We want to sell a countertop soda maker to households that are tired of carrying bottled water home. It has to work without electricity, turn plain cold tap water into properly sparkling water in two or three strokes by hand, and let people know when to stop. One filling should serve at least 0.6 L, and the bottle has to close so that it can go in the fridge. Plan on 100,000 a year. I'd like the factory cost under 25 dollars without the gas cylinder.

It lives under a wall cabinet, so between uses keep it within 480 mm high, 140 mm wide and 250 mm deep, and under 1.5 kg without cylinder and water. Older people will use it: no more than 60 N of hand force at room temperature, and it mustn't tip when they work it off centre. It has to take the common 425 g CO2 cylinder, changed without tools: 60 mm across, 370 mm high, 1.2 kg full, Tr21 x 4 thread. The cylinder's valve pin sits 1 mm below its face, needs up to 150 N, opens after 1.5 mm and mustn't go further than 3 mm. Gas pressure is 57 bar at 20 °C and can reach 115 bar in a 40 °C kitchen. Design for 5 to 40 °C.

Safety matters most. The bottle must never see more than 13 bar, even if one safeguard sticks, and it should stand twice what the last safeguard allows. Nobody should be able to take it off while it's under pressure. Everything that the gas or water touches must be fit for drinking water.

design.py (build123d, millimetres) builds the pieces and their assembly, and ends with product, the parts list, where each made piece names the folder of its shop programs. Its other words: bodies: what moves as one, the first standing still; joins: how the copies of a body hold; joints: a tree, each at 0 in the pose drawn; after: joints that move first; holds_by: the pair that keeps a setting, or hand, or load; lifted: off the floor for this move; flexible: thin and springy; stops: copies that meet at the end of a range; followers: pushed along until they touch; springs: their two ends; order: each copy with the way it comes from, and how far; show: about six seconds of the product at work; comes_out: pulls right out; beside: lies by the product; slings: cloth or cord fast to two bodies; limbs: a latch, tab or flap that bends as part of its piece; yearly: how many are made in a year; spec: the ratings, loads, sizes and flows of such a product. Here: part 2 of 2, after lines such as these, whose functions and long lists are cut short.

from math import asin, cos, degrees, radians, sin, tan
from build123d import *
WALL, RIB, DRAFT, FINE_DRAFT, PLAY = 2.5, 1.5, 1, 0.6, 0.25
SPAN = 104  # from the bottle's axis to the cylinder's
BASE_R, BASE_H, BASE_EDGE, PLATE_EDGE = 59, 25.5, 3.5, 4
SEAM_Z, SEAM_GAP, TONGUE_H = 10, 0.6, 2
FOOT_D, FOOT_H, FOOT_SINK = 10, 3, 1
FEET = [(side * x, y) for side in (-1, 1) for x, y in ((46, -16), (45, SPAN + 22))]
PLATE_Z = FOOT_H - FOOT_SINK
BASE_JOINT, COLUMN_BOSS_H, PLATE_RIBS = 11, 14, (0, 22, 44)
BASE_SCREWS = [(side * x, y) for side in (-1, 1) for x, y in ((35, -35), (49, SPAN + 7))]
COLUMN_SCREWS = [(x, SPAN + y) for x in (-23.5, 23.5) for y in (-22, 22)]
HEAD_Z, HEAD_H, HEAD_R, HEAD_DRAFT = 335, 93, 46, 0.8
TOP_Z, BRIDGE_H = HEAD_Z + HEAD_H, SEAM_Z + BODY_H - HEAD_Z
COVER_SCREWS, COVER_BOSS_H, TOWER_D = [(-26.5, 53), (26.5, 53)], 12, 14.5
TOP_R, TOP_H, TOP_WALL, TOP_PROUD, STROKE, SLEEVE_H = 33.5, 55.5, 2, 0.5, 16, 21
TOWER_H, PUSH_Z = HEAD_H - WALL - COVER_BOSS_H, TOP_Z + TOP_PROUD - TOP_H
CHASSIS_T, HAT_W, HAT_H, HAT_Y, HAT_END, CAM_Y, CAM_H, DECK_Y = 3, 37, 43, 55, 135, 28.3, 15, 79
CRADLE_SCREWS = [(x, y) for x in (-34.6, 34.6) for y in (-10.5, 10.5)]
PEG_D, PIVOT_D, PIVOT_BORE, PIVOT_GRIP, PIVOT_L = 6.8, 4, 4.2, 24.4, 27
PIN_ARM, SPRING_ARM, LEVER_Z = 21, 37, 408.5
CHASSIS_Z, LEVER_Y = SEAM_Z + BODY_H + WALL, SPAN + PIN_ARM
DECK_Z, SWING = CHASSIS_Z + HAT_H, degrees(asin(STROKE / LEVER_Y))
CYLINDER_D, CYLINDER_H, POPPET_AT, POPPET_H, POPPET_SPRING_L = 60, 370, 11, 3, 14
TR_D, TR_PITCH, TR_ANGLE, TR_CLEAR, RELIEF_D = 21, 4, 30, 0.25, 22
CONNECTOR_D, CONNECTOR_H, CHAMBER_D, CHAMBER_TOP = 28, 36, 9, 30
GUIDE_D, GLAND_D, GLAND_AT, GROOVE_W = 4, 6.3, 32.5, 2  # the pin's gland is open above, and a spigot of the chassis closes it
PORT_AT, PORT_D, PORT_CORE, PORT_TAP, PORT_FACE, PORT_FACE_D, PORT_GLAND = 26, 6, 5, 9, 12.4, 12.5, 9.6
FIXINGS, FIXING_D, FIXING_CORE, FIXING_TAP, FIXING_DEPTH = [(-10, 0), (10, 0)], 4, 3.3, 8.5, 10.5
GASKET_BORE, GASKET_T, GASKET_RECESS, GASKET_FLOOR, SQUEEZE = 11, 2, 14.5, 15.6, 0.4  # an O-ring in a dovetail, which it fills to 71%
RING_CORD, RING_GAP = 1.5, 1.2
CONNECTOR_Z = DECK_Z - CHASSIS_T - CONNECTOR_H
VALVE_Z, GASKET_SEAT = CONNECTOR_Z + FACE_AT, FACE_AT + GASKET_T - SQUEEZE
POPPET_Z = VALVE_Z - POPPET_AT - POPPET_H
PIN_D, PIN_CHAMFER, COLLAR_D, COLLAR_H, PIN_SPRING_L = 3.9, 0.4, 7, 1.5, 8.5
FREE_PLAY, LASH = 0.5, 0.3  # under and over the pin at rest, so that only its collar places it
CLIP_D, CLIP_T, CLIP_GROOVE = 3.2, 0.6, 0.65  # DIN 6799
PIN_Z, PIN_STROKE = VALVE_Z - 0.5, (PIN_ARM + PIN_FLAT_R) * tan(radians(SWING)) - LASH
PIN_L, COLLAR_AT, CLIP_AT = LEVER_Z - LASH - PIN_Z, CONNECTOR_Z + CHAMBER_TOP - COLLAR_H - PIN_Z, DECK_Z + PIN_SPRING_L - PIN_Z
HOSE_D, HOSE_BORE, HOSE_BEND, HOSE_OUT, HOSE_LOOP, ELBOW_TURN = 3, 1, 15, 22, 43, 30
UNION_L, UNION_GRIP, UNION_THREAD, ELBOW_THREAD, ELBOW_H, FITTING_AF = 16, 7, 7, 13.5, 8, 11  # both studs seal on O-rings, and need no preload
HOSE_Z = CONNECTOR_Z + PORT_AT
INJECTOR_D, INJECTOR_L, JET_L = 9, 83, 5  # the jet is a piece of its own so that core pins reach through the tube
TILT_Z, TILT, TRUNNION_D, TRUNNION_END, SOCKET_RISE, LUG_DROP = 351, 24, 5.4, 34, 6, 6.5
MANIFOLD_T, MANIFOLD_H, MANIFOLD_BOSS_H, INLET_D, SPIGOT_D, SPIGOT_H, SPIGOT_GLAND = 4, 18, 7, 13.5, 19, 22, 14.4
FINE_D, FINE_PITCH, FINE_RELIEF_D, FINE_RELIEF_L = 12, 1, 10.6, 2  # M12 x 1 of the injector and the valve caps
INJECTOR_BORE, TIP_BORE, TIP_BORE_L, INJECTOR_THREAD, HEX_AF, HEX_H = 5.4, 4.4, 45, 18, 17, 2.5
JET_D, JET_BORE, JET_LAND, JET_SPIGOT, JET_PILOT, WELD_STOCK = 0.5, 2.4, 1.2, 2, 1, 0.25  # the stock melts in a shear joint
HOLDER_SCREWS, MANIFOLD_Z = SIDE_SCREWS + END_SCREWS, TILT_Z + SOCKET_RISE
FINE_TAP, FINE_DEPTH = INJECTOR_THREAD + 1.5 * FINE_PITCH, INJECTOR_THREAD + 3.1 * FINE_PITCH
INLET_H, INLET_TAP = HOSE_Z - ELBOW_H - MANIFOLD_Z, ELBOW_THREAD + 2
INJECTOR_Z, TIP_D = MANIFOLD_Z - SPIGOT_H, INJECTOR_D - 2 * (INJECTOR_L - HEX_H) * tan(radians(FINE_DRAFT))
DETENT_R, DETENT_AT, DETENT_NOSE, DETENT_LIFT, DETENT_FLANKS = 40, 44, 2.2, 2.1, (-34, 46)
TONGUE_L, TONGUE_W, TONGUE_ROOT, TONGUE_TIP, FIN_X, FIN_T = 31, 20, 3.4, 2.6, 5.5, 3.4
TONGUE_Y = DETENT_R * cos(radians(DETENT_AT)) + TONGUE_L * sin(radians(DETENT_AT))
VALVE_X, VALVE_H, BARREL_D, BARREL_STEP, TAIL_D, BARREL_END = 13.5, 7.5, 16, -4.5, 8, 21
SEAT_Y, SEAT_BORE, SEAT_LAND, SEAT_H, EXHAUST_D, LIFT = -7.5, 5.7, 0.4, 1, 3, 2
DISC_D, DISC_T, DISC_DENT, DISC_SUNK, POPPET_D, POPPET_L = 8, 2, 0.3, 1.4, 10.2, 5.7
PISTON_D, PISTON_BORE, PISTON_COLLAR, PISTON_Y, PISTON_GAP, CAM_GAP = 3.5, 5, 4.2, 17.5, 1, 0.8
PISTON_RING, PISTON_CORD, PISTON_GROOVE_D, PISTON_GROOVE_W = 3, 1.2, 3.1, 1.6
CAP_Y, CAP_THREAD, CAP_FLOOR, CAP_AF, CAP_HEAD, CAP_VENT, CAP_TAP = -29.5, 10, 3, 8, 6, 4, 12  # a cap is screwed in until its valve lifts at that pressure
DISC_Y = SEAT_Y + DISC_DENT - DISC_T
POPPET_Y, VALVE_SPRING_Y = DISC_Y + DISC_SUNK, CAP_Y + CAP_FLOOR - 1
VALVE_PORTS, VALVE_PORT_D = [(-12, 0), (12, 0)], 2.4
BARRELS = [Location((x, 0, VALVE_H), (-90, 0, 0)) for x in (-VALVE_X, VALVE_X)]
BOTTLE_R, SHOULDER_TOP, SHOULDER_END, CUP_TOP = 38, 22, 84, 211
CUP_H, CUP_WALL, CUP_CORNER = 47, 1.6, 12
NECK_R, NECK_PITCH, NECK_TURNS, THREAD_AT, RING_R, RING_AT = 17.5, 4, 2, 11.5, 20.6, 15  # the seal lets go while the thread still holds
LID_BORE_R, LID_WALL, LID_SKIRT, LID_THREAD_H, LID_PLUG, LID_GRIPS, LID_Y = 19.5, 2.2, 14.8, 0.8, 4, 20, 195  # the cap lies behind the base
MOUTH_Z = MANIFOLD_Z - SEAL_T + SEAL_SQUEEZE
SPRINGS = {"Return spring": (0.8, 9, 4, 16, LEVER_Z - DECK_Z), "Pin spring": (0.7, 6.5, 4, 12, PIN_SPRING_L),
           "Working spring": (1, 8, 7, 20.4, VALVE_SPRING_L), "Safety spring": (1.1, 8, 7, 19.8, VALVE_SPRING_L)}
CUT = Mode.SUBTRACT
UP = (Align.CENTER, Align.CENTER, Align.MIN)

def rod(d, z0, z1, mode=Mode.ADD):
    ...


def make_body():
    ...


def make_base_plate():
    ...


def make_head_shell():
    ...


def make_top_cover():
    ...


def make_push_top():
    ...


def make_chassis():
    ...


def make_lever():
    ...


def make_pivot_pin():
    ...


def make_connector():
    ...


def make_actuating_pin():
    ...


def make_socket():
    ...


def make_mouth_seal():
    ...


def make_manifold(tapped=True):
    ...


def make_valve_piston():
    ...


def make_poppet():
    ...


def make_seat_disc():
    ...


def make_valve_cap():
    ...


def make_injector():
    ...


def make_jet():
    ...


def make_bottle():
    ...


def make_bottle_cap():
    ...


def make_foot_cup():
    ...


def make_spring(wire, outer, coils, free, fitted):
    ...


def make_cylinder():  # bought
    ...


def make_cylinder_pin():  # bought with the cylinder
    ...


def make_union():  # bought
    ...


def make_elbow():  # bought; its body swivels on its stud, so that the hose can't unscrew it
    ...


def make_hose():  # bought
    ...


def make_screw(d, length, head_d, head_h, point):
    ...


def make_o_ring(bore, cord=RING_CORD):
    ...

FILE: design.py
def make_clip():
    with BuildPart() as clip:
        rod(7, 0, CLIP_T)
        rod(CLIP_D, 0, CLIP_T, CUT)
        with Locations((0, 3)):
            Box(2.7, 6, CLIP_T, align=UP, mode=CUT)
    return clip.part


if __name__ == "__main__":
    short_screw, long_screw, fixing = make_screw(3.5, 13, 6.6, 2.9, 2.8), make_screw(3.5, 16, 6.6, 2.9, 2.8), make_screw(4, 10, 8, 3.1, 0.5)

    foot, piston, cap = Cone(FOOT_D / 2 - 0.8, FOOT_D / 2, FOOT_H, align=(Align.CENTER, Align.CENTER, Align.MAX)), make_valve_piston(), make_valve_cap()
    poppet, disc, piston_ring, port_ring, clip = make_poppet(), make_seat_disc(), make_o_ring(PISTON_RING, PISTON_CORD), make_o_ring(PORT_D), make_clip()
    pivot = Plane.YZ.location * Pos(LEVER_Y, LEVER_Z)
    valves = [Pos(0, 0, MANIFOLD_Z) * barrel for barrel in BARRELS]
    from_below = Rot(180, 0, 0)
    assembly = Compound(children=[
        Pos(0, 0, SEAM_Z) * make_body(),  # Body-1
        Pos(0, 0, PLATE_Z) * make_base_plate(),  # Base plate-1
        *[Pos(x, y, FOOT_H) * foot for x, y in FEET],  # Foot
        *[Pos(x, y, SEAM_Z + BASE_JOINT - WALL) * from_below * short_screw for x, y in BASE_SCREWS],  # Base screw
        Pos(0, 0, HEAD_Z) * make_head_shell(),  # Head shell-1
        Pos(0, 0, TOP_Z) * make_top_cover(),  # Top cover-1
        *[Pos(x, y, HEAD_Z + TOWER_H - WALL) * from_below * short_screw for x, y in COVER_SCREWS],  # Cover screw
        Pos(0, 0, PUSH_Z) * make_push_top(),  # Push top-1
        Pos(0, 0, CHASSIS_Z) * make_chassis(),  # Chassis-1
        *[Pos(x, y, CHASSIS_Z + CHASSIS_T) * long_screw for x, y in COLUMN_SCREWS],  # Column screw
        *[Pos(x, y, CHASSIS_Z + CHASSIS_T) * short_screw for x, y in CRADLE_SCREWS],  # Cradle screw
        pivot * make_lever(),  # Lever-1
        pivot * Pos(0, 0, -PIVOT_GRIP / 2) * make_pivot_pin(),  # Pivot pin-1
        pivot * Pos(0, 0, PIVOT_GRIP / 2) * Rot(0, 0, 180) * clip,  # Clip-2
        Pos(0, LEVER_Y - SPRING_ARM, DECK_Z) * make_spring(*SPRINGS["Return spring"]),  # Return spring-1
        Pos(0, SPAN, CONNECTOR_Z) * make_connector(),  # Connector-1
        *[Pos(x, SPAN + y, DECK_Z) * fixing for x, y in FIXINGS],  # Connector screw
        Pos(0, SPAN, VALVE_Z + (GASKET_T - SQUEEZE) / 2) * make_o_ring(GASKET_BORE, GASKET_T),  # Gasket-1
        Pos(0, SPAN, PIN_Z) * make_actuating_pin(),  # Actuating pin-1
        Pos(0, SPAN, CONNECTOR_Z + GLAND_AT + GROOVE_W / 2) * make_o_ring(3.8),  # Pin O-ring-1
        Pos(0, SPAN, DECK_Z) * make_spring(*SPRINGS["Pin spring"]),  # Pin spring-1

        Pos(0, SPAN, PIN_Z + CLIP_AT) * clip,  # Clip-1
        Pos(0, SPAN, VALVE_Z) * make_cylinder(),  # Cylinder-1
        Pos(0, SPAN, POPPET_Z) * make_cylinder_pin(),  # Cylinder pin-1
        Pos(0, SPAN, POPPET_Z - POPPET_SPRING_L) * make_spring(1, 8, 5, 17, POPPET_SPRING_L),  # Cylinder spring-1
        Pos(0, SPAN - PORT_FACE, HOSE_Z) * Rot(90, 0, 0) * make_union(),  # Union-1
        Pos(0, SPAN - PORT_FACE + RING_GAP / 2, HOSE_Z) * Rot(90, 0, 0) * port_ring,  # Port O-ring-1
        Pos(0, 0, HOSE_Z) * make_hose(),  # Hose-1
        Pos(0, 0, MANIFOLD_Z + INLET_H) * Rot(0, 0, -ELBOW_TURN) * make_elbow(),  # Elbow-1
        Pos(0, 0, MANIFOLD_Z + INLET_H - RING_GAP / 2) * port_ring,  # Port O-ring-2
        Pos(0, 0, TILT_Z) * make_socket(),  # Socket-1
        Pos(0, 0, MANIFOLD_Z) * make_mouth_seal(),  # Mouth seal-1
        Pos(0, 0, MANIFOLD_Z) * make_manifold(),  # Manifold-1
        *[Pos(x, y, MANIFOLD_Z + MANIFOLD_BOSS_H) * long_screw for x, y in HOLDER_SCREWS],  # Manifold screw
        *[v * Pos(0, 0, PISTON_Y) * piston for v in valves],  # Valve piston
        *[v * Pos(0, 0, PISTON_Y - PISTON_COLLAR / 2) * piston_ring for v in valves],  # Piston O-ring
        *[v * Pos(0, 0, POPPET_Y) * poppet for v in valves],  # Poppet
        *[v * Pos(0, 0, DISC_Y) * disc for v in valves],  # Seat disc
        valves[0] * Pos(0, 0, VALVE_SPRING_Y) * make_spring(*SPRINGS["Working spring"]),  # Working spring-1
        valves[1] * Pos(0, 0, VALVE_SPRING_Y) * make_spring(*SPRINGS["Safety spring"]),  # Safety spring-1
        *[v * Pos(0, 0, VALVE_SPRING_Y - CAP_FLOOR) * cap for v in valves],  # Valve cap
        Pos(0, 0, INJECTOR_Z) * make_injector(),  # Injector-1
        Pos(0, 0, INJECTOR_Z + RING_GAP / 2) * make_o_ring(11),  # Injector O-ring-1
        Pos(0, 0, INJECTOR_Z - INJECTOR_L) * make_jet(),  # Jet-1
        Pos(0, 0, MOUTH_Z) * make_bottle(),  # Bottle-1
        Pos(0, 0, MOUTH_Z - CUP_TOP - CUP_H) * make_foot_cup(),  # Foot cup-1
        Pos(0, LID_Y, LID_SKIRT) * make_bottle_cap(),  # Bottle cap-1
    ])

BLUE, WHITE, POM, STAINLESS = "#b4d4ec plastic", "white plastic", "acetal (POM)", "stainless steel 304"
X, Y, Z, LEFT, FRONT, DOWN = [1, 0, 0], [0, 1, 0], [0, 0, 1], [-1, 0, 0], [0, -1, 0], [0, 0, -1]
AXIS_Z, JET_Z = MANIFOLD_Z + VALVE_H, INJECTOR_Z - INJECTOR_L - JET_L
UNSCREW, UNLOAD = 360 * (MOUTH_Z - JET_Z) / NECK_PITCH, 360 * (VALVE_Z - PLATE_Z) / TR_PITCH


def made(name, material, finish, **more):
    return {name: {"folder": name.lower().replace(" ", "_"), "material": material, "finish": finish, **more}}


def thread(male, d, pitch, start, end):
    return {"male": male, "d": d, "pitch": pitch, "from": start, "to": end}


def copies(name, count):
    return [f"{name}-{n + 1}" for n in range(count)]


def put(what, way=None, travel=30, **more):
    return {"put": [what] if isinstance(what, str) else what, **({"from": way, "travel": travel} if way else {}), **more}


def o_ring(bore, cord=RING_CORD):
    return {"bought": f"ORING {bore}x{cord}", "material": "rubber EPDM"}


def fitting(kind, length, grams):
    return {"bought": f"{kind} to 3 mm tube, 250 bar", "material": "stainless steel 316", "finish": "stainless steel", "grams": grams,
            "threads": [thread(True, PORT_D, 1, [0, 0, 0], [0, 0, -length])]}


tapping = {length: {"bought": f"TAPPING 3.5x{length}", "material": STAINLESS} for length in (13, 16)}
valve_sides = (("working", 1, -VALVE_X), ("safety", 2, VALVE_X))
gas_cylinder = "CO2 cylinder 425 g, 60 x 370, with Tr21 x 4 pin valve"

product = {
    "name": "Push-top soda maker",
    "yearly": 100000,
    "pieces": {
        **made("Body", "ABS", BLUE), **made("Base plate", "ABS", BLUE), **made("Head shell", "ABS", BLUE),
        **made("Top cover", "ABS", BLUE), **made("Push top", "ABS", BLUE),
        **made("Chassis", "PA6-GF30", "dark grey plastic"), **made("Lever", "PA6-GF30", "dark grey plastic"),
        **made("Connector", "brass C260", "brass", threads=[thread(False, PORT_D, 1, [0, RING_GAP - PORT_FACE, PORT_AT], [0, -CHAMBER_D / 2, PORT_AT])]),
        **made("Seat disc", "rubber EPDM", "black rubber"), **made("Actuating pin", STAINLESS, "stainless steel"),
        **made("Pivot pin", STAINLESS, "stainless steel"), **made("Valve piston", STAINLESS, "stainless steel"),
        **made("Socket", POM, WHITE), **made("Mouth seal", "silicone", "white rubber"),
        **made("Manifold", POM, WHITE, threads=[thread(False, FINE_D, FINE_PITCH, [0, 0, RING_GAP - SPIGOT_H], [0, 0, FINE_TAP - SPIGOT_H]),
                                                *[thread(False, FINE_D, FINE_PITCH, [x, CAP_Y, VALVE_H], [x, CAP_Y + CAP_TAP, VALVE_H]) for _, _, x in valve_sides]]),
        **made("Valve cap", POM, WHITE, threads=[thread(True, FINE_D, FINE_PITCH, [0, 0, FINE_RELIEF_L], [0, 0, CAP_THREAD])]),
        **made("Poppet", POM, WHITE), **made("Jet", POM, WHITE),
        **made("Injector", POM, WHITE, threads=[thread(True, FINE_D, FINE_PITCH, [0, 0, FINE_RELIEF_L], [0, 0, INJECTOR_THREAD])]),
        **made("Bottle", "PET", "clear"), **made("Foot cup", "PP", BLUE), **made("Bottle cap", "PP", BLUE),
        **{k: v for name in SPRINGS for k, v in made(name, STAINLESS, "stainless steel").items()},
        "Cylinder": {"bought": gas_cylinder, "material": "aluminium 6061-T6", "finish": "aluminium", "grams": 1200},  # its valve is brass
        "Cylinder pin": {"bought": gas_cylinder, "material": "brass CW617N", "finish": "brass", "grams": 2},
        "Cylinder spring": {"bought": gas_cylinder, "material": STAINLESS, "finish": "stainless steel", "grams": 1},
        "Hose": {"bought": "nylon pressure tube 3 x 1, 160 bar", "material": "PA6", "finish": "black plastic", "grams": 1, "flexible": True},
        "Union": fitting(f"straight compression fitting, M6 x {UNION_THREAD}", UNION_THREAD, 6),
        "Elbow": fitting(f"swivel elbow, M6 x {ELBOW_THREAD} with a locking patch,", ELBOW_THREAD, 12),
        "Gasket": o_ring(GASKET_BORE, GASKET_T), "Pin O-ring": o_ring(3.8), "Port O-ring": o_ring(PORT_D),
        "Piston O-ring": o_ring(PISTON_RING, PISTON_CORD), "Injector O-ring": o_ring(11),
        "Base screw": tapping[13], "Cover screw": tapping[13], "Cradle screw": tapping[13], "Manifold screw": tapping[16], "Column screw": tapping[16],
        "Connector screw": {"bought": "ISO7045 M4x10", "material": STAINLESS},  # with a locking patch, as they take the cylinder's torque
        "Clip": {"bought": f"DIN6799 {CLIP_D}", "material": STAINLESS},
        "Foot": {"bought": f"FOOT {FOOT_D}x{FOOT_H}", "finish": "light grey rubber"},
    },
    "bodies": {
        "frame": ["Body-1"], "top": ["Push top-1"], "lever": ["Lever-1"], "pin": ["Actuating pin-1", "Clip-1"],
        "cylinder": ["Cylinder-1", "Cylinder spring-1"], "cylinder pin": ["Cylinder pin-1"],
        "holder": ["Socket-1", "Mouth seal-1", "Manifold-1", *copies("Manifold screw", 6), *copies("Valve cap", 2), "Working spring-1", "Safety spring-1",
                   "Injector-1", "Injector O-ring-1", "Jet-1", "Elbow-1", "Port O-ring-2"],
        **{f"{name} valve": [f"Poppet-{n}", f"Seat disc-{n}"] for name, n, _ in valve_sides},
        **{f"{name} piston": [f"Valve piston-{n}", f"Piston O-ring-{n}"] for name, n, _ in valve_sides},
        "bottle": ["Bottle-1", "Foot cup-1"],
    },
    "beside": ["Bottle cap-1"],
    "joins": [["Foot cup-1", "Bottle-1", "snap"], *[[foot, "Base plate-1", "glue"] for foot in copies("Foot", 4)],
              *[[f"Seat disc-{n}", f"Poppet-{n}", "press"] for n in (1, 2)],
              ["Jet-1", "Injector-1", "weld"],  # ultrasonic
              *[[cap, "Manifold-1", "weld"] for cap in copies("Valve cap", 2)],  # the thread bears the spring; a hot tip tacks the cap once it is set
              ["Hose-1", "Union-1", "crimp"], ["Hose-1", "Elbow-1", "crimp"]],  # a nut closes a ferrule on the hose
    "joints": [
        {"name": "push", "type": "slide", "on": "frame", "moves": "top", "at": [0, 0, TOP_Z], "axis": DOWN, "range": [0, STROKE], "holds_by": "hand"},  # sprung back through the lever
        {"name": "lever", "type": "hinge", "on": "frame", "moves": "lever", "at": [0, LEVER_Y, LEVER_Z], "axis": X, "range": [0, SWING]},
        {"name": "pin", "type": "slide", "on": "frame", "moves": "pin", "at": [0, SPAN, DECK_Z], "axis": DOWN, "range": [0, PIN_STROKE]},
        {"name": "gas", "type": "slide", "on": "cylinder", "moves": "cylinder pin", "at": [0, SPAN, VALVE_Z], "axis": DOWN, "range": [0, PIN_STROKE - FREE_PLAY]},
        {"name": "tilt", "type": "hinge", "on": "frame", "moves": "holder", "at": [0, 0, TILT_Z], "axis": LEFT, "range": [0, TILT], "holds_by": ["Chassis-1", "Manifold-1"]},
        *[{"name": f"{name} piston", "type": "slide", "on": "holder", "moves": f"{name} piston", "at": [x, PISTON_Y, AXIS_Z], "axis": FRONT,
           "range": [0, PISTON_GAP + LIFT], "holds_by": "load"} for name, _, x in valve_sides],
        *[{"name": f"{name} valve", "type": "slide", "on": "holder", "moves": f"{name} valve", "at": [x, SEAT_Y, AXIS_Z], "axis": FRONT,
           "range": [0, LIFT]} for name, _, x in valve_sides],  # a spring ends the lift, and no stop
        # Bottle and cylinder turn only until they leave their threads, and are then drawn straight out. Only tilted does the bottle come off the injector.
        # It can be loosened upright: its seal then opens to the socket's vents after 0.7 turn, while all of the socket's thread still holds
        {"name": "unscrew", "type": "screw", "on": "holder", "moves": "bottle", "at": [0, 0, MOUTH_Z], "axis": DOWN, "pitch": NECK_PITCH,
         "range": [0, UNSCREW], "after": {"tilt": TILT}, "comes_out": True},
        {"name": "unload", "type": "screw", "on": "frame", "moves": "cylinder", "at": [0, SPAN, VALVE_Z], "axis": DOWN, "pitch": TR_PITCH,
         "range": [0, UNLOAD], "lifted": True, "comes_out": True},
    ],
    "stops": [{"joint": "push", "at": 0, "between": ["Push top-1", "Top cover-1"]}, {"joint": "push", "at": STROKE, "between": ["Push top-1", "Chassis-1"]},
              {"joint": "tilt", "at": 0, "between": ["Socket-1", "Head shell-1"]}, {"joint": "tilt", "at": TILT, "between": ["Socket-1", "Head shell-1"]},
              {"joint": "unscrew", "at": 0, "between": ["Bottle-1", "Socket-1"]}, {"joint": "unload", "at": 0, "between": ["Cylinder-1", "Connector-1"]},
              {"joint": "pin", "at": 0, "between": ["Actuating pin-1", "Connector-1"]},
              *[{"joint": f"{name} piston", "at": 0, "between": [f"Valve piston-{n}", "Manifold-1"]} for name, n, _ in valve_sides]],
    "limbs": [{"name": "detent", "of": "Chassis-1", "box": [[-TONGUE_W / 2, CAM_Y - 4, CHASSIS_T + 0.5], [TONGUE_W / 2, HAT_Y - 0.3, 30]],
               "at": [0, TONGUE_Y + TONGUE_ROOT / 2, CHASSIS_Z + CHASSIS_T], "axis": LEFT, "range": [0, degrees(asin(DETENT_LIFT / (TONGUE_L - 1)))]}],
    "followers": [{"joint": "lever", "between": ["Lever-1", "Push top-1"], "toward": -1},
                  {"joint": "pin", "between": ["Actuating pin-1", "Lever-1"], "toward": -1},
                  {"joint": "gas", "between": ["Cylinder pin-1", "Actuating pin-1"], "toward": -1},
                  {"joint": "detent", "between": ["detent", "Manifold-1"], "toward": -1},
                  *[{"joint": f"{name} piston", "between": [f"Valve piston-{n}", "Chassis-1"], "toward": -1} for name, n, _ in valve_sides],
                  *[{"joint": f"{name} valve", "between": [f"Seat disc-{n}", f"Valve piston-{n}"], "toward": -1} for name, n, _ in valve_sides]],
    "springs": [{"copy": "Return spring-1", "from": ["frame", [0, LEVER_Y - SPRING_ARM, DECK_Z]], "to": ["lever", [0, LEVER_Y - SPRING_ARM, LEVER_Z]]},
                {"copy": "Pin spring-1", "from": ["frame", [0, SPAN, DECK_Z]], "to": ["pin", [0, SPAN, DECK_Z + PIN_SPRING_L]]},
                {"copy": "Cylinder spring-1", "from": ["cylinder", [0, SPAN, POPPET_Z - POPPET_SPRING_L]], "to": ["cylinder pin", [0, SPAN, POPPET_Z]]},
                *[{"copy": f"{name.title()} spring-1", "from": ["holder", [x, VALVE_SPRING_Y, AXIS_Z]], "to": [f"{name} valve", [x, POPPET_Y - POPPET_L, AXIS_Z]]}
                  for name, _, x in valve_sides]],
    "slings": [["Hose-1", "frame", "holder"]],  # the hose's loop bends with the tilt, and is never taut
    "order": [
        *[{"group": f"piston {n}", "steps": [put(f"Valve piston-{n}"), put(f"Piston O-ring-{n}", FRONT)]} for n in (1, 2)],
        *[{"group": f"poppet {n}", "steps": [put(f"Poppet-{n}"), put(f"Seat disc-{n}", Y)]} for n in (1, 2)],
        {"group": "injector", "steps": [put("Injector-1"), put("Jet-1", DOWN), put("Injector O-ring-1", Z)]},
        {"group": "holder", "steps": [
            put("Manifold-1"), *[put(f"@{part} {n}", FRONT, 60) for part in ("piston", "poppet") for n in (1, 2)], put(["Working spring-1", "Safety spring-1"], FRONT),
            put(copies("Valve cap", 2), FRONT), put("@injector", DOWN), put("Port O-ring-2", Z), put("Elbow-1", Z),
            put("Mouth seal-1", DOWN, 120), put("Socket-1", DOWN, 130), put(copies("Manifold screw", 6), Z, 45)]},
        {"group": "connector", "steps": [
            put("Connector-1"), put("Actuating pin-1", DOWN, 50), put("Pin O-ring-1", Z), put("Gasket-1", DOWN), put("Port O-ring-1", FRONT), put("Union-1", FRONT)]},
        {"group": "chassis", "steps": [
            put("Chassis-1"), put("@connector", DOWN, 60), put(copies("Connector screw", 2), Z), put("Pin spring-1", Z), put("Clip-1", FRONT),
            put("Return spring-1", Z), put("Lever-1", Z), put("Pivot pin-1", LEFT), put("Clip-2", Z)]},
        {"group": "bottle", "steps": [put("Bottle-1"), put("Foot cup-1", DOWN, 50)]},
        {"group": "head", "steps": [
            put("Head shell-1"), put("@holder", Z, 190), put("@chassis", Z, 90), put(copies("Cradle screw", 4), Z, 80),
            put("Hose-1", in_place="threaded"),  # it comes with the connector, tight in its union, and is now bent to the elbow
            put("@bottle", DOWN, 120, lead=NECK_PITCH, at=[0, 0, MOUTH_Z])]},  # for the leak test; the user fits it last, with the holder tilted
        {"group": "cover", "steps": [put("Top cover-1"), put("Push top-1", DOWN, 60)]},
        put("Body-1"), put("Base plate-1", DOWN), put(copies("Base screw", 4), DOWN), put(copies("Foot", 4), DOWN),
        put("@head", Z, 270), put(copies("Column screw", 4), Z, 90), put("@cover", Z, 60), put(copies("Cover screw", 2), DOWN, 80),
        put(["Cylinder-1", "Cylinder pin-1", "Cylinder spring-1"], DOWN, 380, lead=TR_PITCH, at=[0, SPAN, VALVE_Z]), put("Bottle cap-1", Z),
    ],
    "spec": {
        "size": [2 * BASE_R, BASE_R + LID_Y + LID_BORE_R + LID_WALL, TOP_Z],  # with the cap behind it; the machine alone is 222 deep
        "work": [{"drive": "push", "by": "hand", "out": "gas", "travel": 2, "newtons": 150}],
        "loads": [{"joint": "push", "newtons": 100}, {"joint": "tilt", "newton_metres": 15},
                  {"in": "Bottle-1", "bar": 11}, {"in": "Connector-1", "bar": 115}, {"in": "Injector-1", "bar": 115}],  # a full cylinder at 40 C
        "flows": [{"of": "CO2", "bar": 57, "in": [0, SPAN, VALVE_Z - 40], "out": [0, 0, JET_Z + 0.3],
                   "open": {"push": STROKE}, "shut": {"push": 0}, "bore": JET_D},
                  *[{"of": "CO2", "bar": bar, "in": [*port, MANIFOLD_Z + 1], "out": [x, SEAT_Y - 0.6, AXIS_Z + BARREL_D / 2 - 0.5],
                     "open": {f"{name} valve": 1.5}, "shut": {f"{name} valve": 0}, "bore": 0.6} for (name, _, x), bar, port in zip(valve_sides, (8, 11), VALVE_PORTS)]],
    },
    "show": [{"move": {"push": STROKE}, "seconds": 0.7}, {"move": {"push": STROKE}, "seconds": 1}, {"move": {"push": 0}, "seconds": 0.6},
             {"move": {"tilt": TILT}, "seconds": 1.4}, {"move": {"unscrew": UNSCREW}, "seconds": 2.3}],
}
